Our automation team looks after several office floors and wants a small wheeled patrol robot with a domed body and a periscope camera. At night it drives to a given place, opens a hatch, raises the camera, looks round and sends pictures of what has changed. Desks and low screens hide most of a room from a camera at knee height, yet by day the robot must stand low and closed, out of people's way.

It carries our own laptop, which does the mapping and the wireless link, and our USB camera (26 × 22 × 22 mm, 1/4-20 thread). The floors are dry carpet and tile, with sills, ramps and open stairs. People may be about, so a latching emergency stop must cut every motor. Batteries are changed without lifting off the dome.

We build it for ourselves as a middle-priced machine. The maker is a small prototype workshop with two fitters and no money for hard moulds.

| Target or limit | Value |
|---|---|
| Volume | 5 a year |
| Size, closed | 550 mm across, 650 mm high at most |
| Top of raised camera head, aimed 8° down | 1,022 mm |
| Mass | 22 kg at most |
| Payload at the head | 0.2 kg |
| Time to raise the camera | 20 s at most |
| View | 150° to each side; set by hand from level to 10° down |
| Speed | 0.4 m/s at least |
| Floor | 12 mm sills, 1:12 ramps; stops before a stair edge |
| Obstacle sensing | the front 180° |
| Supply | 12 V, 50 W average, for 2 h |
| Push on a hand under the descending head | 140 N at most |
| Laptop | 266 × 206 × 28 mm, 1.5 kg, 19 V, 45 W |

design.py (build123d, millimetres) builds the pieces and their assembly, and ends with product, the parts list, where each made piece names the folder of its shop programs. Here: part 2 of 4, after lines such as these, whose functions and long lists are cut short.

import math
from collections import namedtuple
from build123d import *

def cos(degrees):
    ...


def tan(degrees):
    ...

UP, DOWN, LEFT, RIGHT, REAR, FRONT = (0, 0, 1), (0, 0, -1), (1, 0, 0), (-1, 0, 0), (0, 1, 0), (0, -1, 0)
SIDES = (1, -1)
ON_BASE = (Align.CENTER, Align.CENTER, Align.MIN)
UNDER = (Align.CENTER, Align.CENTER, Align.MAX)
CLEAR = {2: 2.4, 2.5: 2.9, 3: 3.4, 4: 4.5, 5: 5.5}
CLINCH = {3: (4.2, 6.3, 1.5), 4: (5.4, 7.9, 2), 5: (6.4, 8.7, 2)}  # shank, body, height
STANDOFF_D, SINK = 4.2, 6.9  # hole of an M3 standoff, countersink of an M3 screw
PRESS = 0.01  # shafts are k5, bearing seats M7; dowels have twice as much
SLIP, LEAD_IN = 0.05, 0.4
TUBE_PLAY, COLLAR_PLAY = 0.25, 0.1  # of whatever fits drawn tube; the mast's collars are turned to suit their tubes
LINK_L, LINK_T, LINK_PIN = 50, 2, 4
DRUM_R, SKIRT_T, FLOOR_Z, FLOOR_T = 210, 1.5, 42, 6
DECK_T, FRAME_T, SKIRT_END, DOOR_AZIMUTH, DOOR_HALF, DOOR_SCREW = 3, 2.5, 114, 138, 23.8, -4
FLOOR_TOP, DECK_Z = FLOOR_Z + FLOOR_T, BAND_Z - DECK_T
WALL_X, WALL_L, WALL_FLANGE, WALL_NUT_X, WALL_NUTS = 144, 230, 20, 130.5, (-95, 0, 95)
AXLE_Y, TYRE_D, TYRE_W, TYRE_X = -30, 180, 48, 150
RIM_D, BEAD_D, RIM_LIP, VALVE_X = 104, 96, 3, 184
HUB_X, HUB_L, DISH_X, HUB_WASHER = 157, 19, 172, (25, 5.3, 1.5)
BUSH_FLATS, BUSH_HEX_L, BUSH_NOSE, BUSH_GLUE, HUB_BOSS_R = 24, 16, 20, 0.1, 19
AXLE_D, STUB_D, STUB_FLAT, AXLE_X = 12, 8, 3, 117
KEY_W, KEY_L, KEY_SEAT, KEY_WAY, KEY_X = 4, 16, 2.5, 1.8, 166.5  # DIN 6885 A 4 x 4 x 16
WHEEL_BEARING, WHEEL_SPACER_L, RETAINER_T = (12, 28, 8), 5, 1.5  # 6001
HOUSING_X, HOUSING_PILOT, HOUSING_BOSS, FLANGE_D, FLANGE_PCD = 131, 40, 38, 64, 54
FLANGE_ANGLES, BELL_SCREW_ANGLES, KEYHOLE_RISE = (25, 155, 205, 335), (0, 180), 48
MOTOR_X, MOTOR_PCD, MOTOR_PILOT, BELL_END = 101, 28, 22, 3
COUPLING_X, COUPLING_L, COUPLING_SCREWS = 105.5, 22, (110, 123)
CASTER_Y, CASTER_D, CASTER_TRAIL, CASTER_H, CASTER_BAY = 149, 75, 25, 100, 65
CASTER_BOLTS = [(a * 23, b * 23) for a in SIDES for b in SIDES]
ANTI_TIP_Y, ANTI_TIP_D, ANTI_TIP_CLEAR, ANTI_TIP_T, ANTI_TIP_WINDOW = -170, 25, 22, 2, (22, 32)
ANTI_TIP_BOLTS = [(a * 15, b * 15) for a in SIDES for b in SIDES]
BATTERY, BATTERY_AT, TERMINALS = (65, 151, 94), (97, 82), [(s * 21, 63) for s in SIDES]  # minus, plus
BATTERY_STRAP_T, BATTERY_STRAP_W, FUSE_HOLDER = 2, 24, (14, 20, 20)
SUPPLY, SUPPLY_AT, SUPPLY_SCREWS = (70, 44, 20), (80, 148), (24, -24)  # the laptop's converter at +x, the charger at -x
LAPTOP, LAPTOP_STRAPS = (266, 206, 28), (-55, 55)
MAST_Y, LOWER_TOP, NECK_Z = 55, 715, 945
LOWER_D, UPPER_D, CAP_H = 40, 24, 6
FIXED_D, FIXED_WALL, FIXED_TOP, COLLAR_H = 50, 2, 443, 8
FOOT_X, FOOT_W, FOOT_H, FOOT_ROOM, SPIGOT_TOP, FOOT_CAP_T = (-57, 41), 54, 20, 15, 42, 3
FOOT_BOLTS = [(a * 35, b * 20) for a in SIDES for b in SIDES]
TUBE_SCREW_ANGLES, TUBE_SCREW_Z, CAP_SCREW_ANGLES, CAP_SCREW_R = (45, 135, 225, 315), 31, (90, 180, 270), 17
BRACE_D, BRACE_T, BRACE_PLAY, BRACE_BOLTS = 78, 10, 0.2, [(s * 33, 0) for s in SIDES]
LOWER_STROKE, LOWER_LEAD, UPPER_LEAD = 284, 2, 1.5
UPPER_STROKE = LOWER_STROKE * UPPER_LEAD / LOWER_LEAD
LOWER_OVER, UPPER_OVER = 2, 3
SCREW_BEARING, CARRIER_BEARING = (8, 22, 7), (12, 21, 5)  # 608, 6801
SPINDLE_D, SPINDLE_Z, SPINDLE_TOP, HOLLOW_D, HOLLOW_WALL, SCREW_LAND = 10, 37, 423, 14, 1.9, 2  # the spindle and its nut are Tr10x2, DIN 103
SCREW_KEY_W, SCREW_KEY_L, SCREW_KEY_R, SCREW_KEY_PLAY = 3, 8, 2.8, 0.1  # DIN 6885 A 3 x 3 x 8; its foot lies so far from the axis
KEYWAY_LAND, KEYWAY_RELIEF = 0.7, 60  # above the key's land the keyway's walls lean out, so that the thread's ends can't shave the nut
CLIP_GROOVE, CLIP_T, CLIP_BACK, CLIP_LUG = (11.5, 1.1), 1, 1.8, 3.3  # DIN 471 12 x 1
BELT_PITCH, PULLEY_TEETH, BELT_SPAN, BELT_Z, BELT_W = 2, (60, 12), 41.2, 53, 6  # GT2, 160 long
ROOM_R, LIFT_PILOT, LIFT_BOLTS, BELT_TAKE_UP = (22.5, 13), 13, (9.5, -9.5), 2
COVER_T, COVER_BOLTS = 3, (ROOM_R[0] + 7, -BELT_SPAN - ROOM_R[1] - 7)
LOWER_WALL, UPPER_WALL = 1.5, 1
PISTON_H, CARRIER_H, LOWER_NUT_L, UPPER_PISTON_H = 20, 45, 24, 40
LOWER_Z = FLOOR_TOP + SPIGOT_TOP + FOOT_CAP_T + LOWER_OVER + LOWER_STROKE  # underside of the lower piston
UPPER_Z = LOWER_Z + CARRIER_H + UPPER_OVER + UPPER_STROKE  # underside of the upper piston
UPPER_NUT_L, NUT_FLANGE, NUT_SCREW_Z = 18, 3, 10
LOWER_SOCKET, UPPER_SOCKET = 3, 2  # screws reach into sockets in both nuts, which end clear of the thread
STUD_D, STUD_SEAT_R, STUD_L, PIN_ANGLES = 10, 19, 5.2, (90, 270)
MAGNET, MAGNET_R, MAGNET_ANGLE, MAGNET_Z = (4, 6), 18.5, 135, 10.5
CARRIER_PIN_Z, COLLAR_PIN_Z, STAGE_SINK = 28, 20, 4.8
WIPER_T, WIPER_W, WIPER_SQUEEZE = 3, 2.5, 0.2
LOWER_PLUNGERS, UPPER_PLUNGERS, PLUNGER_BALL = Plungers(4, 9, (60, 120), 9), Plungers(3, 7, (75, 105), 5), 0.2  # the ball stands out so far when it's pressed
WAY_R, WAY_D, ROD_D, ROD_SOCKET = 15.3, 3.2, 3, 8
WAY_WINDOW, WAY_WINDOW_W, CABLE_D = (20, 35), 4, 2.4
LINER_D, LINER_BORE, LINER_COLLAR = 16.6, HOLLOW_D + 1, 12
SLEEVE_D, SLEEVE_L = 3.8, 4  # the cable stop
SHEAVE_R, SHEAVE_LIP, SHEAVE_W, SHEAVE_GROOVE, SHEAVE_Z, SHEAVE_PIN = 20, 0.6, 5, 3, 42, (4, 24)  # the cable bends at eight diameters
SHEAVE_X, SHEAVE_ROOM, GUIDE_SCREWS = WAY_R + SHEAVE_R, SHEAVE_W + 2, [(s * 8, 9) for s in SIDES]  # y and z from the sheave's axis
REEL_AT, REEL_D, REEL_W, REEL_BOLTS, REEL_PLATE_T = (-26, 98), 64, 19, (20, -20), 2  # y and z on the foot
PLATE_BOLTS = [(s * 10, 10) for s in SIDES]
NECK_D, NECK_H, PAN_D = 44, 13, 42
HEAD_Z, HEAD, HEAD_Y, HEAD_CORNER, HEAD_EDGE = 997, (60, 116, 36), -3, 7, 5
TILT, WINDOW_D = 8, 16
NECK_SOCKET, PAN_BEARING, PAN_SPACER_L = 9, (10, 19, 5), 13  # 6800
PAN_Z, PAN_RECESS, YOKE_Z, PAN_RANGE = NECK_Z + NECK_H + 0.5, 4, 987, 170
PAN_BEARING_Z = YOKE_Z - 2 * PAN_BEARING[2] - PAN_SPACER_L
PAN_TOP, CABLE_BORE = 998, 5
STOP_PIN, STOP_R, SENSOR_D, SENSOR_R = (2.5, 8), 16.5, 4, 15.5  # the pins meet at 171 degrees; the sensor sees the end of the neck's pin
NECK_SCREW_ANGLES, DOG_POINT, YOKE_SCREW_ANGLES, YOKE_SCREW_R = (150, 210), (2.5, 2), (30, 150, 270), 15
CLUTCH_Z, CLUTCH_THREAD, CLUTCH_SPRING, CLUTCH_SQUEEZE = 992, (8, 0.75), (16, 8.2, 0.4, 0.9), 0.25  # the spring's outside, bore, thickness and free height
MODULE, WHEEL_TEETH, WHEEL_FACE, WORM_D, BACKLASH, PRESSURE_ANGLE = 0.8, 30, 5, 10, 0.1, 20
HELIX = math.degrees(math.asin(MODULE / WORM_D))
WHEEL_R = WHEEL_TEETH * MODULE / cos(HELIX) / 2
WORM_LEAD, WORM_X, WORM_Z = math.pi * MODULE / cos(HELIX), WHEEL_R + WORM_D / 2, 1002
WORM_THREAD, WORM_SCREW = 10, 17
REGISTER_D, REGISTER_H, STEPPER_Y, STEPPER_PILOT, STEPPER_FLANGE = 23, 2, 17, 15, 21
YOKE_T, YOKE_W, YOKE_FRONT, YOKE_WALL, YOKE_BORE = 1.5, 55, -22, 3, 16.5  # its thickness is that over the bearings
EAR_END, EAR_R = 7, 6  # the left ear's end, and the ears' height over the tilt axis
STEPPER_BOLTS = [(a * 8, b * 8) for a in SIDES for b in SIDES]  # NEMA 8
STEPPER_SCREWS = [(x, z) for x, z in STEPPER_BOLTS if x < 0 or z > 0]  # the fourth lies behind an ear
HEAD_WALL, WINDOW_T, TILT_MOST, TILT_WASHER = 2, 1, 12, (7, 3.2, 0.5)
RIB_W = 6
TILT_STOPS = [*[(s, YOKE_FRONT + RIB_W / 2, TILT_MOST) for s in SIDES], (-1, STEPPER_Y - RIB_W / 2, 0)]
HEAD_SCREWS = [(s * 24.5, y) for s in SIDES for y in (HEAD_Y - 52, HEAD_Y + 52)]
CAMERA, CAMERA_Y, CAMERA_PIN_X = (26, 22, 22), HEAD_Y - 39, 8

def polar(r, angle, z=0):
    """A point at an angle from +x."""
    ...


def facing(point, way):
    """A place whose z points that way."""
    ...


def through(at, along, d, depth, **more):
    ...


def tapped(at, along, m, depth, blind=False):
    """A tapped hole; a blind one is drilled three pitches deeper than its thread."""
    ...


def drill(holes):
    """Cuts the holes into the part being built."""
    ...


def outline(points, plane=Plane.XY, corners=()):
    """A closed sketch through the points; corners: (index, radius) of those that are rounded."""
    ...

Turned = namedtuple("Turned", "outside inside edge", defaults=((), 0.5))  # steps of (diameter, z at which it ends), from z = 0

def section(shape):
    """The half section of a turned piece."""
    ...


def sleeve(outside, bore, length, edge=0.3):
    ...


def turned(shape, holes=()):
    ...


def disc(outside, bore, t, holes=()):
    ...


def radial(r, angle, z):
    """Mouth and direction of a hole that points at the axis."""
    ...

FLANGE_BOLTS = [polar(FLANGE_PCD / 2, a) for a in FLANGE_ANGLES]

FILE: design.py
# ======== Wheel drive: z runs outward along the axle

BEARING_XS = (HOUSING_X, HOUSING_X + WHEEL_BEARING[2] + WHEEL_SPACER_L)
BEARINGS_L = 2 * WHEEL_BEARING[2] + WHEEL_SPACER_L
PILOT_L, FLANGE_END = 2.5, WALL_X - FRAME_T - HOUSING_X
HOUSING = Turned([(HOUSING_PILOT - SLIP, PILOT_L), (FLANGE_D, FLANGE_END), (HOUSING_BOSS, BEARINGS_L + 2)],
                 [(WHEEL_BEARING[1] - PRESS, BEARINGS_L), (24, BEARINGS_L + 2)])
BELL_BOLTS = [polar(FLANGE_PCD / 2, a) for a in BELL_SCREW_ANGLES]  # they clock the bell, and keep the drive in one piece while it's off the side wall
HOUSING_HOLES = [*[through(p + Vector(0, 0, FLANGE_END), DOWN, CLEAR[4], FLANGE_END - PILOT_L) for p in FLANGE_BOLTS],
                 *[tapped(p + Vector(0, 0, PILOT_L), UP, 3, FLANGE_END - PILOT_L) for p in BELL_BOLTS]]
BELL_L, BELL_D, BELL_FLANGE = HOUSING_X + PILOT_L - MOTOR_X, 44, 7
BELL = Turned([(BELL_D, BELL_L - BELL_FLANGE), (FLANGE_D, BELL_L)], [(MOTOR_PILOT + SLIP, BELL_END), (36, BELL_L - PILOT_L - RETAINER_T), (HOUSING_PILOT, BELL_L)])
MOTOR_BOLTS = [polar(MOTOR_PCD / 2, a) for a in range(45, 360, 90)]
BELL_HOLES = [
    *[tapped(p + Vector(0, 0, BELL_L), DOWN, 4, BELL_FLANGE) for p in FLANGE_BOLTS],
    *[through(p + Vector(0, 0, BELL_L), DOWN, CLEAR[3], BELL_FLANGE) for p in BELL_BOLTS],
    *[through(p, UP, CLEAR[3], BELL_END) for p in MOTOR_BOLTS],
    *[through(*radial(BELL_D / 2, 90, x - MOTOR_X), 6, 5) for x in COUPLING_SCREWS],  # for the coupling's key
]
AXLE_L, STUB_L = HUB_X + HUB_L - 0.5 - AXLE_X, HOUSING_X - 3 - AXLE_X
AXLE = Turned([(STUB_D - 2 * PRESS, STUB_L), (16, HOUSING_X - AXLE_X), (AXLE_D + PRESS, HUB_X - WHEEL_SPACER_L - AXLE_X), (AXLE_D - 2 * PRESS, AXLE_L)])
AXLE_HOLES = [tapped((0, 0, AXLE_L), DOWN, 5, 12, blind=True)]
AXLE_SPACER = sleeve(16.5, AXLE_D + 0.1, WHEEL_SPACER_L)
HOUSING_SPACER = sleeve(WHEEL_BEARING[1] - 0.1, 24, WHEEL_SPACER_L)
FLAT_L = 10


def make_bearing_housing():
    return turned(HOUSING, HOUSING_HOLES)


def make_motor_bell():
    return turned(BELL, BELL_HOLES)


def make_bearing_retainer():
    return disc(HOUSING_PILOT - 0.4, 24, RETAINER_T)


def make_axle_spacer():
    return turned(AXLE_SPACER)


def make_housing_spacer():
    return turned(HOUSING_SPACER)


def make_axle():
    with BuildPart() as axle:
        revolve(section(AXLE), Axis.Z)
        with BuildSketch(Plane.XZ.offset(KEY_SEAT - AXLE_D / 2)):
            with Locations((0, KEY_X - AXLE_X)):
                SlotOverall(KEY_L, KEY_W, rotation=90)
        extrude(amount=-AXLE_D, mode=Mode.SUBTRACT)
        with Locations((0, STUB_FLAT, 0)):
            Box(STUB_D, STUB_D, FLAT_L, align=(Align.CENTER, Align.MIN, Align.MIN), mode=Mode.SUBTRACT)
        drill(AXLE_HOLES)
    return axle.part


HUB_BUSH = Turned([(round(BUSH_FLATS / cos(30) + 0.1, 1), BUSH_HEX_L), (BUSH_NOSE, HUB_L)], [(AXLE_D, HUB_L)])


def make_hub_bush():
    """Hexagon bar: the key drives it, the end screw clamps it, and its flats drive the nylon at 3 MPa. Its keyway faces +x."""
    with BuildPart() as bush:
        revolve(section(HUB_BUSH), Axis.Z)
        with BuildSketch():
            RegularPolygon(BUSH_FLATS / 2, 6, major_radius=False)
        extrude(amount=HUB_L, mode=Mode.INTERSECT)
        Box(AXLE_D / 2 + KEY_WAY, KEY_W, HUB_L, align=(Align.MIN, Align.CENTER, Align.MIN), mode=Mode.SUBTRACT)
    return bush.part


def make_hub():
    """A dished rim; z = 0 is the tyre's inner side."""
    rim, bead, lip, dish, boss = RIM_D / 2, BEAD_D / 2, RIM_LIP, DISH_X - TYRE_X, HUB_X - TYRE_X
    near, far = lip, TYRE_W - lip
    bore = BUSH_NOSE / 2 + BUSH_GLUE
    points = [(bore, boss), (HUB_BOSS_R, boss), (HUB_BOSS_R, dish - 5), (bead - 4, dish - 5), (bead - 4, near), (rim, near), (rim, near + lip),
              (bead, near + lip), (bead, far - lip), (rim, far - lip), (rim, far), (bead - 3, far), (bead - 6, dish),
              (HUB_BOSS_R + 3, dish), (HUB_BOSS_R, boss + HUB_L), (bore, boss + HUB_L)]
    with BuildPart() as hub:
        revolve(outline(points, Plane.XZ, [(10, 1.5), (11, 3), (12, 6), (13, 2), (14, 2)]), Axis.Z)
        with BuildSketch(Plane.XY.offset(boss + 2)):
            with PolarLocations(bead / 2 + 4, 6):
                Rectangle(bead - 12, 3)
        extrude(amount=dish - boss - 6)
        with BuildSketch(Plane.XY.offset(boss)):
            RegularPolygon(BUSH_FLATS / 2 + BUSH_GLUE, 6, major_radius=False, rotation=90)
        extrude(amount=BUSH_HEX_L, mode=Mode.SUBTRACT)
        drill([through(*radial(bead, 0, VALVE_X - TYRE_X), 7, 8)])  # the tyre was foamed through its valve hole
    return hub.part


FIXED_BORE, LOWER_BORE = FIXED_D - 2 * FIXED_WALL, LOWER_D - 2 * LOWER_WALL
SPIGOT_D, SEAT_Z = FIXED_BORE - TUBE_PLAY, SPIGOT_TOP - 2 * SCREW_BEARING[2]
FOOT_BORE, PILOT_SLOT_W = 19, LIFT_PILOT + 0.1
POCKET_X = (16, 28)  # centres of the sheave's pocket
FOOT_TOP_HOLES = [tapped(polar(CAP_SCREW_R, a, SPIGOT_TOP), DOWN, 3, 7, blind=True) for a in CAP_SCREW_ANGLES]
FOOT_UNDER_HOLES = [tapped((x, y, 0), UP, 5, 12, blind=True) for x, y in FOOT_BOLTS]
FOOT_SIDE_HOLES = [*[tapped(*radial(SPIGOT_D / 2, a, TUBE_SCREW_Z), 4, 7.2, blind=True) for a in TUBE_SCREW_ANGLES],
                   *[tapped((FOOT_X[1], y, z), RIGHT, 4, 8, blind=True) for y, z in PLATE_BOLTS]]


def belt_loop(large, small):
    """The outline round both pulleys, at those radii."""
    angle = math.degrees(math.acos((small - large) / BELT_SPAN))
    motor = Vector(-BELT_SPAN, 0)
    with BuildSketch() as sketch:
        with BuildLine():
            screw_side = ThreePointArc(polar(large, -angle), (large, 0), polar(large, angle))
            motor_side = ThreePointArc(motor + polar(small, angle), motor - Vector(small, 0), motor + polar(small, -angle))
            Line(screw_side @ 1, motor_side @ 0)
            Line(motor_side @ 1, screw_side @ 0)
        make_face()
    return sketch.sketch


def foot_plan():
    with BuildSketch() as sketch:
        with Locations((sum(FOOT_X) / 2, 0)):
            RectangleRounded(FOOT_X[1] - FOOT_X[0], FOOT_W, 5)
    return sketch.sketch


def sheave_pocket(z):
    with BuildSketch(Plane.XY.offset(z)) as sketch:
        SlotCenterPoint((sum(POCKET_X) / 2, 0), (POCKET_X[0], 0), SHEAVE_ROOM)
    return sketch.sketch


def make_mast_foot():
    """Belt case below, tube spigot and bearing seat above; the motor slides in slots to tension the belt."""
    with BuildPart() as foot:
        extrude(foot_plan(), FOOT_H)
        Cylinder(SPIGOT_D / 2, SPIGOT_TOP, align=ON_BASE)
        extrude(belt_loop(*ROOM_R), FOOT_ROOM, dir=UP, mode=Mode.SUBTRACT)
        drill([through((0, 0, SPIGOT_TOP), DOWN, SCREW_BEARING[1] - PRESS, SPIGOT_TOP - SEAT_Z), through((0, 0, SPIGOT_TOP), DOWN, FOOT_BORE, SPIGOT_TOP)])
        chamfer(foot.edges().group_by(Axis.Z)[-1], LEAD_IN)
        with BuildSketch():
            with Locations((-BELT_SPAN, 0)):
                SlotCenterToCenter(BELT_TAKE_UP, PILOT_SLOT_W)
                with Locations(*[(0, y) for y in LIFT_BOLTS]):
                    SlotCenterToCenter(BELT_TAKE_UP, CLEAR[2.5])
        extrude(amount=FOOT_H, mode=Mode.SUBTRACT)
        extrude(sheave_pocket(FOOT_H), SPIGOT_TOP, mode=Mode.SUBTRACT)
        drill(FOOT_TOP_HOLES + FOOT_UNDER_HOLES + FOOT_SIDE_HOLES)
    return foot.part


def make_belt_cover():
    """Shuts the floor's window, and guards the spindle's nut; z = 0 is the floor's underside."""
    dome = SPINDLE_Z - FLOOR_Z - 1.5
    with BuildPart() as cover:
        with BuildSketch(Plane.XY.offset(-COVER_T)):
            add(belt_loop(*[r - 0.4 for r in ROOM_R]))
        extrude(amount=COVER_T + 1.5, dir=UP)
        with BuildSketch():
            SlotCenterPoint((sum(COVER_BOLTS) / 2, 0), (COVER_BOLTS[0], 0), 10)
        extrude(amount=-COVER_T)
        with Locations((0, 0, dome - 2)):
            Cylinder(12, -dome, align=ON_BASE)
        with Locations((0, 0, dome)):
            Cylinder(10, FLOOR_Z, align=ON_BASE, mode=Mode.SUBTRACT)
        drill([through((x, 0, 0), DOWN, CLEAR[3], COVER_T) for x in COVER_BOLTS])
    return cover.part


FOOT_CAP_HOLES = [through(polar(CAP_SCREW_R, a, FOOT_CAP_T), DOWN, CLEAR[3], FOOT_CAP_T, sink=SINK) for a in CAP_SCREW_ANGLES]


def make_foot_cap():
    with BuildPart() as cap:
        add(disc(FIXED_BORE - 0.6, 17, FOOT_CAP_T, FOOT_CAP_HOLES))
        extrude(sheave_pocket(0), FOOT_CAP_T, mode=Mode.SUBTRACT)
    return cap.part


SHEAVE = sleeve(2 * (SHEAVE_R + SHEAVE_LIP), SHEAVE_PIN[0] + 0.1, SHEAVE_W, 0.2)
SHEAVE_ROOT = SHEAVE_R - CABLE_D / 2
GUIDE_BACK = FOOT_X[1] - SHEAVE_X
GUIDE_BORE = [through((0, SHEAVE_PIN[1] / 2, 0), FRONT, SHEAVE_PIN[0] - SLIP, SHEAVE_PIN[1], ream=True)]


def make_cable_sheave():
    """Turns the camera cable round, from inside the mast up to the reel; the foot lies too close below for the cable to jump off."""
    with BuildPart() as sheave:
        revolve(section(SHEAVE), Axis.Z)
        with BuildSketch(Plane.XZ):
            with Locations((SHEAVE_ROOT + SHEAVE_GROOVE, SHEAVE_W / 2)):
                SlotOverall(2 * SHEAVE_GROOVE, SHEAVE_GROOVE)
        revolve(axis=Axis.Z, mode=Mode.SUBTRACT)
    return sheave.part


def make_cable_guide():
    """The sheave's fork, screwed to the reel plate; its origin lies on the sheave's axis."""
    with BuildPart() as guide:
        with Locations((GUIDE_BACK, 0, -7)):
            Box(2 * GUIDE_BACK, SHEAVE_PIN[1], SHEAVE_R + 12, align=(Align.MAX, Align.CENTER, Align.MIN))
        fillet(guide.edges().filter_by(Axis.Y).group_by(Axis.X)[0], 3)
        Cylinder(SHEAVE_R + SHEAVE_LIP + 1, SHEAVE_W + 0.8, rotation=(90, 0, 0), mode=Mode.SUBTRACT)
        drill([*GUIDE_BORE, *[through((GUIDE_BACK, y, z), RIGHT, 2.3, 2 * GUIDE_BACK) for y, z in GUIDE_SCREWS]])
    return guide.part


def make_reel_plate():
    """x and y of the plate are y and z of the foot."""
    left, right, top = REEL_AT[0] - 12, REEL_AT[0] + 12, REEL_AT[1] + 28
    points = [(-18, 2), (18, 2), (18, 70), (right, top), (left, top), (left, 66), (-18, 40)]
    with BuildPart() as plate:
        extrude(outline(points, corners=[(k, 3) for k in range(len(points))]), REEL_PLATE_T, dir=UP)
        extrude(slot_along(Plane.XY, [SHEAVE_Z + s * (SHEAVE_R - 1) for s in SIDES], SHEAVE_ROOM), REEL_PLATE_T, mode=Mode.SUBTRACT)
        drill([through((y, z, 0), UP, CLEAR[4], REEL_PLATE_T) for y, z in PLATE_BOLTS])
        drill([through((y, SHEAVE_Z + z, 0), UP, 3.2, REEL_PLATE_T) for y, z in GUIDE_SCREWS])
        drill([through((REEL_AT[0], REEL_AT[1] + z, 0), UP, CLEAR[3], REEL_PLATE_T) for z in REEL_BOLTS])
    return plate.part


PULLEY_TOP = BELT_Z + BELT_W + 2
PULLEY_SPACER = sleeve(12, SCREW_BEARING[0] + 0.1, FLOOR_TOP + SEAT_Z - PULLEY_TOP)


def make_pulley_spacer():
    return turned(PULLEY_SPACER)


BRACE_HOLES = [through((x, y, BRACE_T), DOWN, CLEAR[4], BRACE_T) for x, y in BRACE_BOLTS]
BRACE = sleeve(BRACE_D, FIXED_D + BRACE_PLAY, BRACE_T, 0.5)


def make_mast_brace():
    """A closed ring that steadies the slotted tube at the deck, and can't squeeze it."""
    return turned(BRACE, BRACE_HOLES)


FIXED_Z, LOWER_TUBE_Z, UPPER_TUBE_Z = FLOOR_TOP + FOOT_H, LOWER_Z + PISTON_H, UPPER_Z + NUT_FLANGE
FIXED_L, LOWER_L, UPPER_L = FIXED_TOP - COLLAR_H - FIXED_Z, LOWER_TOP - CAP_H - LOWER_TUBE_Z, NECK_Z + NECK_SOCKET - UPPER_TUBE_Z
LOWER_COLLAR_Z, UPPER_COLLAR_Z = LOWER_TUBE_Z + LOWER_OVER, UPPER_Z + UPPER_PISTON_H + UPPER_OVER
LOWER_COLLAR_L, UPPER_COLLAR_L = FIXED_TOP - LOWER_COLLAR_Z, LOWER_TOP - UPPER_COLLAR_Z
LOWER_RANGE, UPPER_RANGE = [-LOWER_STROKE - LOWER_OVER, LOWER_OVER], [-UPPER_STROKE - UPPER_OVER, UPPER_OVER]
STUD_SLOT = [LOWER_Z + NUT_SCREW_Z - FIXED_Z + z for z in (LOWER_RANGE[0] - 1, LOWER_RANGE[1] + 1)]
STUD_SLOT_W, NOTCH_W, GUIDE_NOTCH = STUD_D + SLIP, SHEAVE_ROOM + 1, SHEAVE_Z - FOOT_H + 16
FIXED_HOLES = [*[through(*radial(FIXED_D / 2, a, TUBE_SCREW_Z - FOOT_H), CLEAR[4], 3) for a in TUBE_SCREW_ANGLES],
               *[tapped(*radial(FIXED_D / 2, a, LOWER_COLLAR_Z + COLLAR_PIN_Z - FIXED_Z), 2, 3) for a in TUBE_SCREW_ANGLES],
               *[tapped(*radial(FIXED_D / 2, a, LOWER_COLLAR_Z + LOWER_PLUNGERS.z - FIXED_Z), LOWER_PLUNGERS.m, 3) for a in LOWER_PLUNGERS.angles]]
STAGE_SCREW_ZS = (LOWER_Z + CARRIER_PIN_Z, UPPER_COLLAR_Z + COLLAR_PIN_Z)
LOWER_HOLES = [*[through(*radial(LOWER_D / 2, a, z - LOWER_TUBE_Z), CLEAR[2], 2.5, sink=STAGE_SINK) for a in TUBE_SCREW_ANGLES for z in STAGE_SCREW_ZS],
               *[through(*radial(LOWER_D / 2, a, UPPER_COLLAR_Z + UPPER_PLUNGERS.z - LOWER_TUBE_Z), CLEAR[UPPER_PLUNGERS.m], 2.5) for a in UPPER_PLUNGERS.angles]]
UPPER_HOLES = [*[through(*radial(UPPER_D / 2, a, NUT_SCREW_Z - NUT_FLANGE), 3.1, 2) for a in PIN_ANGLES],
               *[through(*radial(UPPER_D / 2, a, UPPER_L - NECK_SOCKET / 2), DOG_POINT[0] + 0.1, 2) for a in NECK_SCREW_ANGLES]]


def slot_along(plane, ends, width):
    """A slot along z between two centres, on an upright plane."""
    with BuildSketch(plane) as sketch:
        SlotCenterPoint((0, sum(ends) / 2), (0, ends[1]), width)
    return sketch.sketch


def make_fixed_tube():
    with BuildPart() as tube:
        add(disc(FIXED_D, FIXED_BORE, FIXED_L))
        extrude(slot_along(Plane.XZ, STUD_SLOT, STUD_SLOT_W), -FIXED_D, mode=Mode.SUBTRACT)
        extrude(slot_along(Plane.YZ, (-10, GUIDE_NOTCH), NOTCH_W), FIXED_D, mode=Mode.SUBTRACT)
        drill(FIXED_HOLES)
    return tube.part


def make_lower_tube():
    return disc(LOWER_D, LOWER_BORE, LOWER_L, LOWER_HOLES)


def make_upper_tube():
    with BuildPart() as tube:
        add(disc(UPPER_D, UPPER_D - 2 * UPPER_WALL, UPPER_L, UPPER_HOLES))
        extrude(slot_along(Plane.YZ, [z - NUT_FLANGE for z in WAY_WINDOW], WAY_WINDOW_W), UPPER_D, mode=Mode.SUBTRACT)
    return tube.part


LINER_Z, LINER_FIT = UPPER_Z + UPPER_NUT_L, UPPER_D - 2 * UPPER_WALL - 2 * TUBE_PLAY
LINER_L, LINER_EXIT = NECK_Z + NECK_SOCKET - 0.5 - LINER_Z, (NECK_Z - 23, NECK_Z - 6)


def make_tube_liner():
    """Stands on the upper nut: it keeps the cable off the turning screw, seats the cable's stop, and backs the tube where the neck grips it."""
    with BuildPart() as liner:
        Cylinder(LINER_D / 2, LINER_L, align=ON_BASE)
        with Locations(*[(0, 0, z) for z in (2 * LINER_COLLAR, LINER_L / 2, LINER_L - LINER_COLLAR)]):
            Cylinder(LINER_FIT / 2, LINER_COLLAR, align=ON_BASE)
        Cylinder(LINER_BORE / 2, LINER_L - LINER_COLLAR, align=ON_BASE, mode=Mode.SUBTRACT)
        drill([through((0, 0, LINER_L), DOWN, d, depth) for d, depth in ((SLEEVE_D + 0.4, SLEEVE_L), (CABLE_D + 0.4, LINER_COLLAR))])
        with Locations((LINER_D / 2 - 0.05, 0, 0)):
            Box(UPPER_D, WAY_WINDOW_W, LINER_EXIT[0] - LINER_Z, align=(Align.MIN, Align.CENTER, Align.MIN), mode=Mode.SUBTRACT)
        extrude(slot_along(Plane.YZ, [z - LINER_Z for z in LINER_EXIT], WAY_WINDOW_W), UPPER_D, mode=Mode.SUBTRACT)
        drill([through(*radial(LINER_FIT / 2, a, NECK_Z + NECK_SOCKET / 2 - LINER_Z), DOG_POINT[0] + 0.5, 4) for a in NECK_SCREW_ANGLES])
    return liner.part


def stage_threads(z):
    """For the flush screws that hold the lower tube."""
    return [tapped(*radial(LOWER_BORE / 2, a, z), 2, 8.5) for a in TUBE_SCREW_ANGLES]


CARRIER_SEAT, CARRIER_BORE = CARRIER_H - 3, 19  # the bore clears the circlip's lugs
PISTON_NOTCH_X, PISTON_NOTCH_Z = 13.5, 12  # for the sheave
LOWER_PISTON = Turned([(FIXED_BORE - TUBE_PLAY, PISTON_H), (LOWER_BORE - TUBE_PLAY, CARRIER_H)], [(CARRIER_BEARING[1], CARRIER_SEAT), (CARRIER_BORE - 1, CARRIER_H)])
PISTON_R = (FIXED_BORE - TUBE_PLAY) / 2
ROD_THREAD = tapped((-WAY_R, 0, CARRIER_H), DOWN, ROD_D, ROD_SOCKET + 2, blind=True)
STUD_SEAT = through(*radial(PISTON_R, PIN_ANGLES[0], NUT_SCREW_Z), STUD_D, PISTON_R - STUD_SEAT_R)
LOWER_PISTON_HOLES = [
    tapped(polar(MAGNET_R, MAGNET_ANGLE), UP, 5, MAGNET_Z + 1.5, blind=True)._replace(depth=MAGNET_Z + MAGNET[1]),  # a set screw shuts the magnet in
    *[through((WAY_R, 0, z), way, WAY_D, CARRIER_H / 2) for z, way in ((0, UP), (CARRIER_H, DOWN))],
    ROD_THREAD,
    tapped(*radial(STUD_SEAT_R, PIN_ANGLES[0], NUT_SCREW_Z), 3, 9),
    tapped(*radial(PISTON_R, PIN_ANGLES[1], NUT_SCREW_Z), 3, 13),
    *stage_threads(CARRIER_PIN_Z),
]
CARRIER_SPACER = sleeve(CARRIER_BEARING[1] - 0.1, CARRIER_BORE, CARRIER_SEAT - 2 * CARRIER_BEARING[2] - LOWER_NUT_L, 0.15)
UPPER_PISTON = sleeve(LOWER_BORE - TUBE_PLAY, UPPER_D + SLIP, UPPER_PISTON_H, 0.5)
UPPER_PISTON_HOLES = [*[through((x, 0, UPPER_PISTON_H), DOWN, d, UPPER_PISTON_H) for x, d in ((WAY_R, WAY_D), (-WAY_R, ROD_D + 0.1))],
                      *[tapped(*radial(LOWER_BORE / 2, a, NUT_SCREW_Z), 3, 7) for a in PIN_ANGLES]]
STUD = sleeve(STUD_D - SLIP, CLEAR[3], STUD_L)
STUD_SINK = [through((0, 0, STUD_L), DOWN, CLEAR[3], STUD_L, sink=SINK)]


def make_lower_piston():
    """Guides the lower tube, and carries its nut and the bearings of the hollow screw."""
    with BuildPart() as piston:
        revolve(section(LOWER_PISTON), Axis.Z)
        extrude(slot_along(Plane.YZ.offset(PISTON_NOTCH_X), (-10, PISTON_NOTCH_Z), SHEAVE_ROOM), PISTON_R, mode=Mode.SUBTRACT)
        drill([STUD_SEAT, *LOWER_PISTON_HOLES])
    return piston.part


def make_carrier_spacer():
    return turned(CARRIER_SPACER)


def make_guide_stud():
    """Runs in the fixed tube's slot, so that the lower stage can't turn."""
    return turned(STUD, STUD_SINK)


def make_upper_piston():
    with BuildPart() as piston:
        revolve(section(UPPER_PISTON), Axis.Z)
        extrude(slot_along(Plane.YZ, WAY_WINDOW, WAY_WINDOW_W), LOWER_D, mode=Mode.SUBTRACT)
        drill(UPPER_PISTON_HOLES)
    return piston.part


ROD_Z = LOWER_Z + CARRIER_H - ROD_SOCKET
ROD_L = UPPER_COLLAR_Z + ROD_SOCKET - 1 - ROD_Z


def make_guide_rod():
    """Bright-drawn; screwed into the lower piston, it keeps the upper stage from turning."""
    return disc(ROD_D, 0, ROD_L)


LOWER_COLLAR = Turned([(FIXED_BORE - COLLAR_PLAY, LOWER_COLLAR_L - COLLAR_H), (FIXED_D, LOWER_COLLAR_L)], [(LOWER_D + COLLAR_PLAY, LOWER_COLLAR_L)])
UPPER_COLLAR = Turned([(LOWER_BORE - TUBE_PLAY, UPPER_COLLAR_L - CAP_H), (LOWER_D, UPPER_COLLAR_L)], [(UPPER_D + COLLAR_PLAY, UPPER_COLLAR_L)])
LOWER_GROOVE = (LOWER_D + 2 * WIPER_W, LOWER_COLLAR_L - 2 - WIPER_T, WIPER_T)  # diameter, z, width
UPPER_GROOVE = (UPPER_D + 2 * WIPER_W, UPPER_COLLAR_L - 2 - WIPER_T, WIPER_T)
LOWER_COLLAR_HOLES = [*[through(*radial(FIXED_BORE / 2, a, COLLAR_PIN_Z), 2.1, 3.5) for a in TUBE_SCREW_ANGLES],
                      *[through(*radial(FIXED_BORE / 2, a, LOWER_PLUNGERS.z), CLEAR[LOWER_PLUNGERS.m], 3.5) for a in LOWER_PLUNGERS.angles]]
UPPER_COLLAR_HOLES = [through((-WAY_R, 0, 0), UP, ROD_D + 0.1, ROD_SOCKET, blind=True), *stage_threads(COLLAR_PIN_Z),
                      *[tapped(*radial(LOWER_BORE / 2, a, UPPER_PLUNGERS.z), UPPER_PLUNGERS.m, 7) for a in UPPER_PLUNGERS.angles]]


def collar(shape, groove, holes):
    with BuildPart() as part:
        revolve(section(shape), Axis.Z)
        with Locations((0, 0, groove[1])):
            Cylinder(groove[0] / 2, groove[2], align=ON_BASE, mode=Mode.SUBTRACT)
        drill(holes)
    return part.part


def make_lower_collar():
    return collar(LOWER_COLLAR, LOWER_GROOVE, LOWER_COLLAR_HOLES)


def make_upper_collar():
    return collar(UPPER_COLLAR, UPPER_GROOVE, UPPER_COLLAR_HOLES)


SPINDLE_L, JOURNAL_L, JOURNAL_THREAD = SPINDLE_TOP - SPINDLE_Z, FLOOR_TOP + SPIGOT_TOP - SPINDLE_Z, 8
SPINDLE = Turned([(SCREW_BEARING[0], JOURNAL_L), (SPINDLE_D, SPINDLE_L)])
PULLEY_Z, PULLEY_SCREW_Z, PULLEY_FLAT = BELT_Z - 10, 2.5, (3.5, 4)  # the flat's distance from the axis, and its width
HOLLOW_Z, HOLLOW_SEAT = LOWER_Z + LOWER_NUT_L + 2, LOWER_Z + CARRIER_SEAT
CLIP_Z, SCREW_KEY_Z = HOLLOW_SEAT - 2 * CARRIER_BEARING[2] - CLIP_GROOVE[1], HOLLOW_SEAT - CARRIER_BEARING[2]
HOLLOW_L, HOLLOW_JOURNAL = UPPER_Z + UPPER_NUT_L + 3 - HOLLOW_Z, HOLLOW_SEAT - HOLLOW_Z
HOLLOW = Turned([(CARRIER_BEARING[0] - PRESS, HOLLOW_JOURNAL), (HOLLOW_D, HOLLOW_L)], edge=0.3)
SPINDLE_THREAD_L, HOLLOW_THREAD_L = SPINDLE_L - JOURNAL_L - SCREW_LAND, HOLLOW_L - HOLLOW_JOURNAL - SCREW_LAND

KEYWAY = (SCREW_KEY_Z - LOWER_STROKE - SCREW_KEY_L - SPINDLE_Z, SPINDLE_L + 3)
KEYWAY_W, RELIEF_R = SCREW_KEY_W + SCREW_KEY_PLAY, SCREW_KEY_R + KEYWAY_LAND
KEY_SLOT = [SCREW_KEY_Z - HOLLOW_Z + s * (SCREW_KEY_L - SCREW_KEY_W) / 2 for s in SIDES]


def make_spindle():
    """A trapezoidal screw, keyed along its length, with a journal and an M8 end. The key slides on the unbroken core, under the thread's root."""
    relief = [slot_along(Plane.XZ.offset(-r), KEYWAY, KEYWAY_W + 2 * (r - RELIEF_R) * tan(KEYWAY_RELIEF)) for r in (RELIEF_R - 0.5, SPINDLE_D / 2 + 0.5)]
    with BuildPart() as spindle:
        revolve(section(SPINDLE), Axis.Z)
        with Locations((0, PULLEY_FLAT[0], PULLEY_Z + PULLEY_SCREW_Z - SPINDLE_Z)):
            Box(SPINDLE_D, 2, PULLEY_FLAT[1], align=(Align.CENTER, Align.MIN, Align.CENTER), mode=Mode.SUBTRACT)
        extrude(slot_along(Plane.XZ.offset(SCREW_KEY_PLAY - SCREW_KEY_R), KEYWAY, KEYWAY_W), -SPINDLE_D, mode=Mode.SUBTRACT)
        loft(relief, ruled=True, mode=Mode.SUBTRACT)
    return spindle.part


def make_hollow_screw():
    """Drawn tube, threaded M14x1.5. A key lies in the slot of its journal, under the bearings, and slides in the spindle's keyway."""
    with BuildPart() as hollow:
        revolve(section(HOLLOW), Axis.Z)
        with Locations((0, 0, CLIP_Z - HOLLOW_Z)):
            Cylinder(HOLLOW_D / 2, CLIP_GROOVE[1], align=ON_BASE, mode=Mode.SUBTRACT)
            Cylinder(CLIP_GROOVE[0] / 2, CLIP_GROOVE[1], align=ON_BASE)
        Cylinder(HOLLOW_D / 2 - HOLLOW_WALL, HOLLOW_L, align=ON_BASE, mode=Mode.SUBTRACT)
        extrude(slot_along(Plane.XZ, KEY_SLOT, SCREW_KEY_W + SLIP), -HOLLOW_D, mode=Mode.SUBTRACT)
    return hollow.part


LOWER_NUT_R, UPPER_NUT_R = CARRIER_BEARING[1] / 2, UPPER_D / 2 - UPPER_WALL
LOWER_NUT = Turned([(2 * LOWER_NUT_R - SLIP, LOWER_NUT_L)], edge=0.2)
UPPER_NUT = Turned([(UPPER_D, NUT_FLANGE), (2 * UPPER_NUT_R - TUBE_PLAY, UPPER_NUT_L)], edge=0.3)
LOWER_NUT_THREAD, UPPER_NUT_THREAD = tapped((0, 0, LOWER_NUT_L), DOWN, SPINDLE_D, LOWER_NUT_L), tapped((0, 0, UPPER_NUT_L), DOWN, HOLLOW_D, UPPER_NUT_L)


def nut_sockets(r, depth):
    return [through(*radial(r, a, NUT_SCREW_Z), 3.1, depth, blind=True) for a in PIN_ANGLES]


def make_lower_nut():
    return turned(LOWER_NUT, [LOWER_NUT_THREAD, *nut_sockets(LOWER_NUT_R, LOWER_SOCKET)])


def make_upper_nut():
    return turned(UPPER_NUT, [UPPER_NUT_THREAD, *nut_sockets(UPPER_NUT_R, UPPER_SOCKET)])


def make_lower_wiper():
    return disc(LOWER_GROOVE[0], LOWER_D - 2 * WIPER_SQUEEZE, WIPER_T)


def make_upper_wiper():
    return disc(UPPER_GROOVE[0], UPPER_D - 2 * WIPER_SQUEEZE, WIPER_T)


# ======== Neck and head

NECK_L, RING_LAND = PAN_TOP - NECK_Z, 12.6
NECK = Turned([(NECK_D, NECK_H), (RING_LAND, PAN_BEARING_Z - NECK_Z), (PAN_BEARING[0] + PRESS, YOKE_Z - NECK_Z), (PAN_BEARING[0] - SLIP, CLUTCH_Z - 1 - NECK_Z),
               (CLUTCH_THREAD[0], NECK_L)], [(UPPER_D + SLIP, NECK_SOCKET), (CABLE_BORE, NECK_L)])
PIN_SEAT = STOP_PIN[1] / 2 + 0.5
NECK_HOLES = [*[tapped(*radial(NECK_D / 2, a, NECK_SOCKET / 2), 4, 10.5) for a in NECK_SCREW_ANGLES],
              through((0, STOP_R, NECK_H), DOWN, STOP_PIN[0] - 2 * PRESS, PIN_SEAT + 1, ream=True, blind=True)]
PAN_L = YOKE_Z - PAN_Z
PAN_SHOULDER = PAN_L - REGISTER_H
PAN_HOUSING = Turned([(PAN_D, PAN_SHOULDER), (REGISTER_D - 2 * PRESS, PAN_L)], [(38, PAN_RECESS), (16.5, PAN_BEARING_Z - PAN_Z), (PAN_BEARING[1] - PRESS, PAN_L)])
PAN_HOLES = [
    *[tapped(polar(YOKE_SCREW_R, a, PAN_SHOULDER), DOWN, 3, 8, blind=True) for a in YOKE_SCREW_ANGLES],
    through((0, SENSOR_R, PAN_SHOULDER), DOWN, SENSOR_D + 0.1, PAN_SHOULDER - PAN_RECESS),
    through((0, -STOP_R, PAN_RECESS), UP, STOP_PIN[0] - 2 * PRESS, PIN_SEAT + 1, ream=True, blind=True),
]
SPINDLE_SPACER = sleeve(RING_LAND, PAN_BEARING[0] + 0.1, PAN_SPACER_L, 0.2)
PAN_SPACER = sleeve(PAN_BEARING[1] - 0.1, 16.5, PAN_SPACER_L, 0.2)
CLUTCH_THREAD_L = PAN_TOP - CLUTCH_Z - 0.2


def make_neck():
    """Pinned and clamped on the upper tube by two set screws; its hollow spindle stands still and the head turns round it."""
    return turned(NECK, NECK_HOLES)


def make_pan_housing():
    return turned(PAN_HOUSING, PAN_HOLES)


def make_spindle_spacer():
    return turned(SPINDLE_SPACER)


def make_pan_spacer():
    return turned(PAN_SPACER)


TEETH_Z = (WORM_Z - WHEEL_FACE / 2 - YOKE_Z, WORM_Z + WHEEL_FACE / 2 - YOKE_Z)
WORM_WHEEL = Turned([(RING_LAND, 2.5), (21.5, TEETH_Z[0]), (2 * (WHEEL_R + MODULE), TEETH_Z[1])], [(PAN_BEARING[0], CLUTCH_Z - YOKE_Z), (18.5, TEETH_Z[1])], 0.3)


def tooth_gaps(z):
    """The involute gaps of the worm wheel at that height; a tooth points along +x in the middle of the face."""
    base, twist = WHEEL_R * cos(PRESSURE_ANGLE), math.degrees((z - sum(TEETH_Z) / 2) * tan(HELIX) / WHEEL_R)

    def flank(r, side):
        roll = math.acos(min(base / r, 1))
        involute = math.tan(roll) - roll - tan(PRESSURE_ANGLE) + math.radians(PRESSURE_ANGLE)
        return polar(r, twist + 180 / WHEEL_TEETH + side * (90 / WHEEL_TEETH + math.degrees(involute + BACKLASH / 2 / WHEEL_R)), z)

    radii = (WHEEL_R - 1.25 * MODULE, WHEEL_R, WHEEL_R + 1.2 * MODULE)
    one, other = ([flank(r, side) for r in radii] for side in SIDES)
    return Wire([Edge.make_three_point_arc(*one), Edge.make_line(one[2], other[2]), Edge.make_three_point_arc(*other[::-1]), Edge.make_line(other[0], one[0])])


def make_worm_wheel():
    """A cup, with the clutch's spring and nut inside."""
    gap = Solid.make_loft([tooth_gaps(TEETH_Z[0] - 0.5), tooth_gaps(TEETH_Z[1] + 0.5)], ruled=True)
    with BuildPart() as wheel:
        revolve(section(WORM_WHEEL), Axis.Z)
        with PolarLocations(0, WHEEL_TEETH):
            add(gap, mode=Mode.SUBTRACT)
    return wheel.part


WORM_ROOT, WORM_TIP = WORM_D - 2.5 * MODULE, WORM_D + 2 * MODULE
WORM_GROOVE = WORM_LEAD / 2 - 2.5 * MODULE * tan(PRESSURE_ANGLE)  # its width at the root
WORM = Turned([(WORM_TIP, WORM_THREAD), (WORM_ROOT - 0.4, WORM_THREAD + 4), (WORM_TIP, 20)], [(4.02, 20)], 0.3)
WORM_HOLES = [tapped(*radial(WORM_TIP / 2, 90, WORM_SCREW), 3, 4.5)]


def make_worm():
    """One right-hand start; the groove faces +x in the middle of the thread."""
    flare = WORM_GROOVE / 2 + (WORM_TIP + 0.4 - WORM_ROOT) / 2 * tan(PRESSURE_ANGLE)
    groove = outline([(WORM_ROOT / 2, -WORM_GROOVE / 2), (WORM_TIP / 2 + 0.2, -flare), (WORM_TIP / 2 + 0.2, flare), (WORM_ROOT / 2, WORM_GROOVE / 2)], Plane.XZ)
    one_turn = sweep(groove, Helix(WORM_LEAD, WORM_LEAD, WORM_D / 2), is_frenet=True)
    with BuildPart() as worm:
        revolve(section(WORM), Axis.Z)
        for turn in range(-3, 3):
            with Locations((0, 0, WORM_THREAD / 2 + turn * WORM_LEAD)):
                add(one_turn, mode=Mode.SUBTRACT)
        drill(WORM_HOLES)
    return worm.part


YOKE_PIVOT, YOKE_SHAFT = HEAD_Z - YOKE_Z, WORM_Z - YOKE_Z
EAR_TOP, FLANGE_TOP, EAR_X = YOKE_PIVOT + EAR_R, YOKE_SHAFT + STEPPER_FLANGE / 2, YOKE_W / 2 - YOKE_WALL
YOKE_PLAN = (-YOKE_W / 2, YOKE_W / 2, YOKE_FRONT, STEPPER_Y)  # from x, to x, from y, to y
YOKE_EARS = [(EAR_X, YOKE_W / 2, YOKE_FRONT, EAR_END), (-YOKE_W / 2, -EAR_X, YOKE_FRONT, STEPPER_Y)]
YOKE_FLANGE = (YOKE_W / 2 - STEPPER_FLANGE, YOKE_W / 2, STEPPER_Y - YOKE_WALL, STEPPER_Y)
YOKE_RECESS = through((0, 0, -REGISTER_H), UP, REGISTER_D, REGISTER_H)
YOKE_PILOT = through((WORM_X, STEPPER_Y, YOKE_SHAFT), FRONT, STEPPER_PILOT + 2 * PRESS, YOKE_WALL)
YOKE_UNDER_HOLES = [through(polar(YOKE_SCREW_R, a, -REGISTER_H), UP, CLEAR[3], REGISTER_H + YOKE_T) for a in YOKE_SCREW_ANGLES]
YOKE_REAR_HOLES = [through(YOKE_PILOT.at + Vector(x, 0, z), FRONT, CLEAR[2], YOKE_WALL) for x, z in STEPPER_SCREWS]
YOKE_EAR_HOLES = [through((s * YOKE_W / 2, 0, YOKE_PIVOT), (-s, 0, 0), CLINCH[3][0], YOKE_WALL) for s in SIDES]
SENSOR_NOTCH, SENSOR_NOTCH_W = (SENSOR_R, STEPPER_Y + SENSOR_D), SENSOR_D + 1


def oblong(x0, x1, y0, y1):
    return outline([(x0, y0), (x1, y0), (x1, y1), (x0, y1)])


def make_yoke():
    """Two ears that carry and stop the hood, and a flange that centres the stepper; it sits on the pan housing's register, and shuts its bearings in"""
    with BuildPart() as yoke:
        extrude(oblong(*YOKE_PLAN), -REGISTER_H)
        for plan, top in ((YOKE_PLAN, YOKE_T), (YOKE_FLANGE, FLANGE_TOP), *[(ear, EAR_TOP) for ear in YOKE_EARS]):
            extrude(oblong(*plan), top)
        drill([YOKE_RECESS, YOKE_PILOT])
        for hole in (YOKE_RECESS, YOKE_PILOT):
            chamfer(yoke.edges().filter_by(GeomType.CIRCLE).filter_by(lambda edge: (edge.arc_center - hole.at).length < SLIP), LEAD_IN)
        extrude(slot_along(Plane.XY, SENSOR_NOTCH, SENSOR_NOTCH_W), REGISTER_H, both=True, mode=Mode.SUBTRACT)
        drill([through((0, 0, YOKE_T), DOWN, YOKE_BORE, YOKE_T), *YOKE_UNDER_HOLES, *YOKE_REAR_HOLES, *YOKE_EAR_HOLES])
    return yoke.part


HEAD_LOW, HEAD_FRONT = -HEAD[2] / 2, HEAD_Y - HEAD[1] / 2


def head_plan(inset):
    with BuildSketch(Plane.XY.offset(HEAD_LOW)) as sketch:
        with Locations((0, HEAD_Y)):
            RectangleRounded(HEAD[0] - 2 * inset, HEAD[1] - 2 * inset, HEAD_CORNER - inset)
    return sketch.sketch


def head_body(inset):
    with BuildPart() as body:
        extrude(head_plan(inset), HEAD[2] - inset)
        fillet(body.edges().group_by(Axis.Z)[-1], HEAD_EDGE - 2 * inset)
    return body.part


def make_hood():
    """Its origin lies on the tilt axis. At each end of the tilt, ribs under its roof land on the yoke's ears, before anything meets the stepper."""
    with BuildPart() as ribs:
        with Locations(*[Rot(-tilt, 0, 0) * Pos(side * YOKE_W / 2, y, EAR_R) for side, y, tilt in TILT_STOPS]):
            Box(2 * YOKE_WALL, RIB_W, HEAD[2], align=ON_BASE)
        add(head_body(HEAD_WALL / 2), mode=Mode.INTERSECT)
    with BuildPart() as hood:
        add(head_body(0))
        fillet(hood.edges().group_by(Axis.Z)[0], 1)
        add(head_body(HEAD_WALL), mode=Mode.SUBTRACT)
        with Locations(*[(x, y, HEAD_LOW + HEAD_WALL) for x, y in HEAD_SCREWS]):
            Cylinder(4.2, 8, align=ON_BASE)
        with Locations(*[facing((s * YOKE_W / 2, 0, 0), (s, 0, 0)) for s in SIDES]):  # friction pads
            Cylinder(EAR_R, 1, align=ON_BASE)
        add(ribs.part)
        drill([through((x, y, HEAD_LOW + HEAD_WALL), UP, 1.75, 7) for x, y in HEAD_SCREWS])
        drill([through((s * HEAD[0] / 2, 0, 0), (-s, 0, 0), 3.2, 3) for s in SIDES])
        drill([through((0, HEAD_FRONT, 0), REAR, WINDOW_D + 0.3, WINDOW_T), through((0, HEAD_FRONT, 0), REAR, WINDOW_D - 2, HEAD_WALL + 1)])
    return hood.part


CAMERA_SEAT, CAMERA_SCREW_Z = -CAMERA[2] / 2, HEAD_LOW + 3.5


def make_head_floor():
    with BuildPart() as floor:
        extrude(head_plan(HEAD_WALL + 0.25), HEAD_WALL)
        with BuildSketch(Plane.XY.offset(HEAD_LOW)):
            with Locations((0, CAMERA_Y)):
                RectangleRounded(CAMERA[0] - 2, CAMERA[1] - 4, 3)
        extrude(amount=CAMERA_SEAT - HEAD_LOW)
        with Locations((CAMERA_PIN_X, CAMERA_Y, CAMERA_SEAT)):
            Cylinder(1.4, 2.5, align=ON_BASE)
        with BuildSketch(Plane.XY.offset(HEAD_LOW)):  # room for the pan housing as the head tilts
            SlotCenterPoint((0, -3.5), (0, 0), NECK_D + 1.5)
        extrude(amount=HEAD_WALL, mode=Mode.SUBTRACT)
        drill([through((x, y, HEAD_LOW), UP, 2.5, HEAD_WALL) for x, y in HEAD_SCREWS])
        drill([through((0, CAMERA_Y, HEAD_LOW), UP, 12, CAMERA_SCREW_Z - HEAD_LOW), through((0, CAMERA_Y, HEAD_LOW), UP, 6.7, 10)])  # 1/4-20 camera screw
    return floor.part


def make_window():
    return disc(WINDOW_D, 0, WINDOW_T)


# ======== Bought parts, to their catalogue sizes

def stack(*steps):
    """Cylinders of (diameter, from, to) along z, added to the part being built."""
    for d, z0, z1 in steps:
        with Locations((0, 0, z0)):
            Cylinder(d / 2, z1 - z0, align=ON_BASE)


def socket(across, top, depth):
    with Locations((0, 0, top)):
        add(Solid.extrude(Face(Wire.make_polygon([polar(across / 2 / cos(30), a) for a in range(0, 360, 60)])), (0, 0, -depth)), mode=Mode.SUBTRACT)


def screw(d, length, head, key):
    """head: its outline from the shank to the top."""
    with BuildPart() as part:
        revolve(outline([(0, -length), (0.38 * d, -length), (d / 2, 0.12 * d - length), *head, (0, head[-1][1])], Plane.XZ), Axis.Z)
        socket(key, head[-1][1], 0.35 * d)
    return part.part


def cap_screw(d, length):
    r = {2: 3.8, 2.5: 4.5, 3: 5.5, 4: 7, 5: 8.5}[d] / 2
    return screw(d, length, [(d / 2, 0), (r, 0), (r, 0.9 * d), (0.9 * r, d)], 0.8 * d)


def button_screw(d, length):
    r = {3: 5.7, 4: 7.6, 5: 9.5, 6.35: 11.1}[d] / 2
    return screw(d, length, [(d / 2, 0), (r, 0), (r, 0.08 * d), (0.9 * r, 0.22 * d), (0.7 * r, 0.42 * d), (0.42 * r, 0.55 * d)], 0.62 * d)


def sunk_screw(d, length):
    return screw(d, length, [(d / 2, -0.62 * d), (1.12 * d, 0)], 0.62 * d)


def set_screw(d, length):
    return screw(d, length, [(d / 2, 0)], d / 2)


def make_dog_screw():
    """ISO 4028 M4 x 10."""
    with BuildPart() as part:
        stack((4, DOG_POINT[1] - 10, 0), (DOG_POINT[0], -10, 0))
        socket(2, 0, 2.5)
    return part.part


def make_shoulder_screw():
    """z = 0 is the shoulder's seat."""
    grip = LINK_T + 0.5
    return screw(3, 4, [(1.5, 0), (LINK_PIN / 2, 0), (LINK_PIN / 2, grip), (3.5, grip), (3.5, grip + 2.5)], 2)


def tapping_screw(d, length):
    r, high = 0.95 * d, 0.83 * d
    with BuildPart() as part:
        revolve(outline([(0, -length), (0.1 * d, -length), (d / 2, 0.8 * d - length), (d / 2, 0), (r, 0), (r, 0.58 * high), (0.66 * r, high), (0, high)], Plane.XZ), Axis.Z)
    return part.part


def make_thumb_screw():
    """DIN 464 M4 x 8."""
    with BuildPart() as part:
        stack((4, -8, 0), (8, 0, 6), (16, 6, 9.5))
        chamfer(part.edges().group_by(Axis.Z)[-1] + part.edges().group_by(Axis.Z)[0], 0.4)
    return part.part


def nut(d, across, height):
    with BuildPart() as part:
        with BuildSketch():
            RegularPolygon(across / 2, 6, major_radius=False)
            Circle(d / 2, mode=Mode.SUBTRACT)
        extrude(amount=height)
    return part.part


def make_lock_nut():
    with BuildPart() as part:
        add(nut(4, 7, 3.2))
        add(disc(6.4, 4, 5))
    return part.part


def plunger(size):
    """z = 0 is where its ball touches; the ball is drawn pressed in, as one with the case"""
    ball, end = 0.3 * size.m, PLUNGER_BALL + size.length
    with BuildPart() as part:
        stack((size.m, PLUNGER_BALL, end))
        with Locations((0, 0, ball)):
            Sphere(ball)
        socket(size.m / 2, end, size.m / 2)
    return part.part


def clinch_nut(d):
    shank, body, height = CLINCH[d]
    with BuildPart() as part:
        stack((shank, -0.9, 0), (body, 0, height))
        Cylinder(d / 2, 10, mode=Mode.SUBTRACT)
    return part.part


def insert(d, length):
    with BuildPart() as part:
        stack((d + 1, -length, 0))
        Cylinder(d / 2, length, align=UNDER, mode=Mode.SUBTRACT)
    return part.part


def dowel(d, length):
    return turned(Turned([(d, length)], edge=0.1 * d))


def rings(size):
    """Inner and outer ring of a ball bearing."""
    bore, outside, width = size
    between = bore + 0.32 * (outside - bore)
    return turned(sleeve(between, bore, width, 0.25)), turned(sleeve(outside, between + 0.1, width))


def make_tyre():
    bead, rim, lip, tread = BEAD_D / 2, RIM_D / 2, RIM_LIP, TYRE_D / 2
    half = [(bead, 2 * lip), (rim, 2 * lip), (rim, lip), (rim + 9, 0), (tread, 0)]
    with BuildPart() as tyre:
        revolve(outline(half + [(r, TYRE_W - z) for r, z in half[::-1]], Plane.XZ, [(3, 20), (6, 20), (4, 16), (5, 16)]), Axis.Z)
    return tyre.part


def parallel_key(width, length):
    with BuildPart() as key:
        with BuildSketch(Plane.XZ):
            SlotOverall(length, width, rotation=90)
        extrude(amount=-width)
    return key.part


def shaft(d, z0, z1, flat, flat_from):
    """A motor's shaft, with a flat toward +y."""
    with BuildPart() as part:
        stack((d, z0, z1))
        with Locations((0, flat, flat_from)):
            Box(d, d, z1, align=(Align.CENTER, Align.MIN, Align.MIN), mode=Mode.SUBTRACT)
    return part.part


def motor(steps, shaft_d, holes):
    """A motor's case: z = 0 is its face, and its shaft begins 10 inside."""
    with BuildPart() as case:
        stack(*steps)
        with Locations((0, 0, -10)):
            Cylinder(shaft_d / 2 + 0.03, 20, align=ON_BASE, mode=Mode.SUBTRACT)
        drill(holes)
    return case.part


WHEEL_MOTOR_HOLES = [tapped(p, DOWN, 3, 7) for p in MOTOR_BOLTS]
LIFT_MOTOR_HOLES = [tapped((0, y, 0), DOWN, 2.5, 5) for y in LIFT_BOLTS]
STEPPER_HOLES = [tapped((x, y, 0), DOWN, 2, 4.5) for x, y in STEPPER_BOLTS]
COUPLING_HOLES = [tapped(*radial(10, 90, x - COUPLING_X), 4, 7) for x in COUPLING_SCREWS]
WHEEL_MOTOR_L, LIFT_MOTOR_L, STEPPER_L = 97, 70, 28


def make_wheel_motor():
    return motor([(MOTOR_PILOT, 0, 2), (36, -34, 0), (35, -84, -34), (31, -WHEEL_MOTOR_L, -84)], STUB_D, WHEEL_MOTOR_HOLES)


def make_lift_motor():
    return motor([(LIFT_PILOT, 0, 2), (28, -58, 0), (25, -LIFT_MOTOR_L, -58)], 3, LIFT_MOTOR_HOLES)


def make_stepper():
    with BuildPart() as case:
        Box(20, 20, STEPPER_L, align=UNDER)
        chamfer(case.edges().filter_by(Axis.Z), 1)
        stack((STEPPER_PILOT, 0, 1.5))
        with Locations((0, 0, -10)):
            Cylinder(2.03, 20, align=ON_BASE, mode=Mode.SUBTRACT)
        drill(STEPPER_HOLES)
    return case.part


def make_coupling():
    with BuildPart() as coupling:
        stack((20, 0, 8), (19, 8, COUPLING_L - 8), (20, COUPLING_L - 8, COUPLING_L))
        Cylinder(STUB_D / 2, COUPLING_L, align=ON_BASE, mode=Mode.SUBTRACT)
        drill(COUPLING_HOLES)
    return coupling.part


def make_caster_plate():
    with BuildPart() as plate:
        with BuildSketch():
            RectangleRounded(60, 60, 6)
            with Locations(*CASTER_BOLTS):
                Circle(CLEAR[5] / 2, mode=Mode.SUBTRACT)
        extrude(amount=-3)
        stack((44, -10, -3), (12, -16, -10), (18, -19, -16))
    return plate.part


CASTER_AXLE = Vector(0, CASTER_TRAIL, CASTER_D / 2 - CASTER_H)


def make_caster_fork():
    y, z = CASTER_AXLE.Y, CASTER_AXLE.Z
    with BuildPart() as fork:
        with BuildSketch(Plane.YZ):
            add(outline([(-14, -12), (16, -12), (y + 10, z + 4), (y + 6, z - 9), (y - 8, z - 7)], corners=[(2, 8), (3, 6), (4, 6)]))
        extrude(amount=14, both=True)
        with Locations((0, 0, -15.9)):
            Box(22, 100, 100, align=UNDER, mode=Mode.SUBTRACT)
        stack((44, -15.9, -10.05))
        Cylinder(6.05, 40, mode=Mode.SUBTRACT)
        with Locations(facing(CASTER_AXLE, LEFT)):
            Cylinder(4, 32)
    return fork.part


def make_caster_wheel():
    with BuildPart() as wheel:
        revolve(outline([(4.05, -10.9), (9, -10.9), (9, -6), (26, -6), (26, -10), (CASTER_D / 2, -10), (CASTER_D / 2, 10), (26, 10), (26, 6), (9, 6), (9, 10.9),
                         (4.05, 10.9)],
                        Plane.XZ, [(5, 6), (6, 6)]), Axis.Z)
    return wheel.part


ANTI_TIP_AXLE = Vector(0, 0, ANTI_TIP_CLEAR + ANTI_TIP_D / 2 - FLOOR_TOP - ANTI_TIP_T)


def make_anti_tip_fork():
    with BuildPart() as fork:
        with BuildSketch(Plane.YZ):
            add(outline([(-14, 0), (14, 0), (5, ANTI_TIP_AXLE.Z - 6), (-5, ANTI_TIP_AXLE.Z - 6)], corners=[(2, 4), (3, 4)]))
        extrude(amount=9, both=True)
        Box(14, FLOOR_Z, FLOOR_Z, align=UNDER, mode=Mode.SUBTRACT)
        with BuildSketch():
            RectangleRounded(42, 42, 4)
            with Locations(*ANTI_TIP_BOLTS):
                Circle(CLEAR[4] / 2, mode=Mode.SUBTRACT)
        extrude(amount=-ANTI_TIP_T)
        with Locations(facing(ANTI_TIP_AXLE, LEFT)):
            Cylinder(2.5, 20)
    return fork.part


def make_anti_tip_wheel():
    with BuildPart() as wheel:
        Cylinder(ANTI_TIP_D / 2, 13)
        fillet(wheel.edges().filter_by(GeomType.CIRCLE), 2)
        Cylinder(5, 13.8)
        Cylinder(2.55, 14, mode=Mode.SUBTRACT)
    return wheel.part


SUPPLY_HOLES = [tapped((x, 0, 0), DOWN, 3, 7) for x in SUPPLY_SCREWS]


def supply_module():
    """A potted converter; z = 0 is the face that gives its heat to the deck."""
    with BuildPart() as module:
        with BuildSketch():
            RectangleRounded(*SUPPLY[:2], 3)
        extrude(amount=-SUPPLY[2])
        drill(SUPPLY_HOLES)
    return module.part


def make_battery():
    with BuildPart() as battery:
        Box(*BATTERY, align=ON_BASE)
        fillet(battery.edges().filter_by(Axis.Z), 3)
        chamfer(battery.edges().group_by(Axis.Z)[-1], 1.5)
        with Locations(*[(x, y, BATTERY[2]) for x, y in TERMINALS]):
            Box(6.3, 0.8, 6, align=ON_BASE)  # Faston 250
    return battery.part


def make_fuse_holder():
    """It pushes onto the battery's plus tab."""
    with BuildPart() as holder:
        Box(*FUSE_HOLDER, align=ON_BASE)
        fillet(holder.edges().filter_by(Axis.Z), 2)
        Box(6.3, 0.75, 6.5, align=ON_BASE, mode=Mode.SUBTRACT)
    return holder.part


def make_laptop():
    with BuildPart() as laptop:
        with BuildSketch():
            RectangleRounded(*LAPTOP[:2], 8)
        extrude(amount=LAPTOP[2])
        fillet(laptop.edges().group_by(Axis.Z)[-1], 3)
        with BuildSketch(Plane.XY.offset(LAPTOP[2] - 9)):  # the seam of its lid
            RectangleRounded(*LAPTOP[:2], 8)
            RectangleRounded(LAPTOP[0] - 4, LAPTOP[1] - 4, 6, mode=Mode.SUBTRACT)
        extrude(amount=1, mode=Mode.SUBTRACT)
    return laptop.part
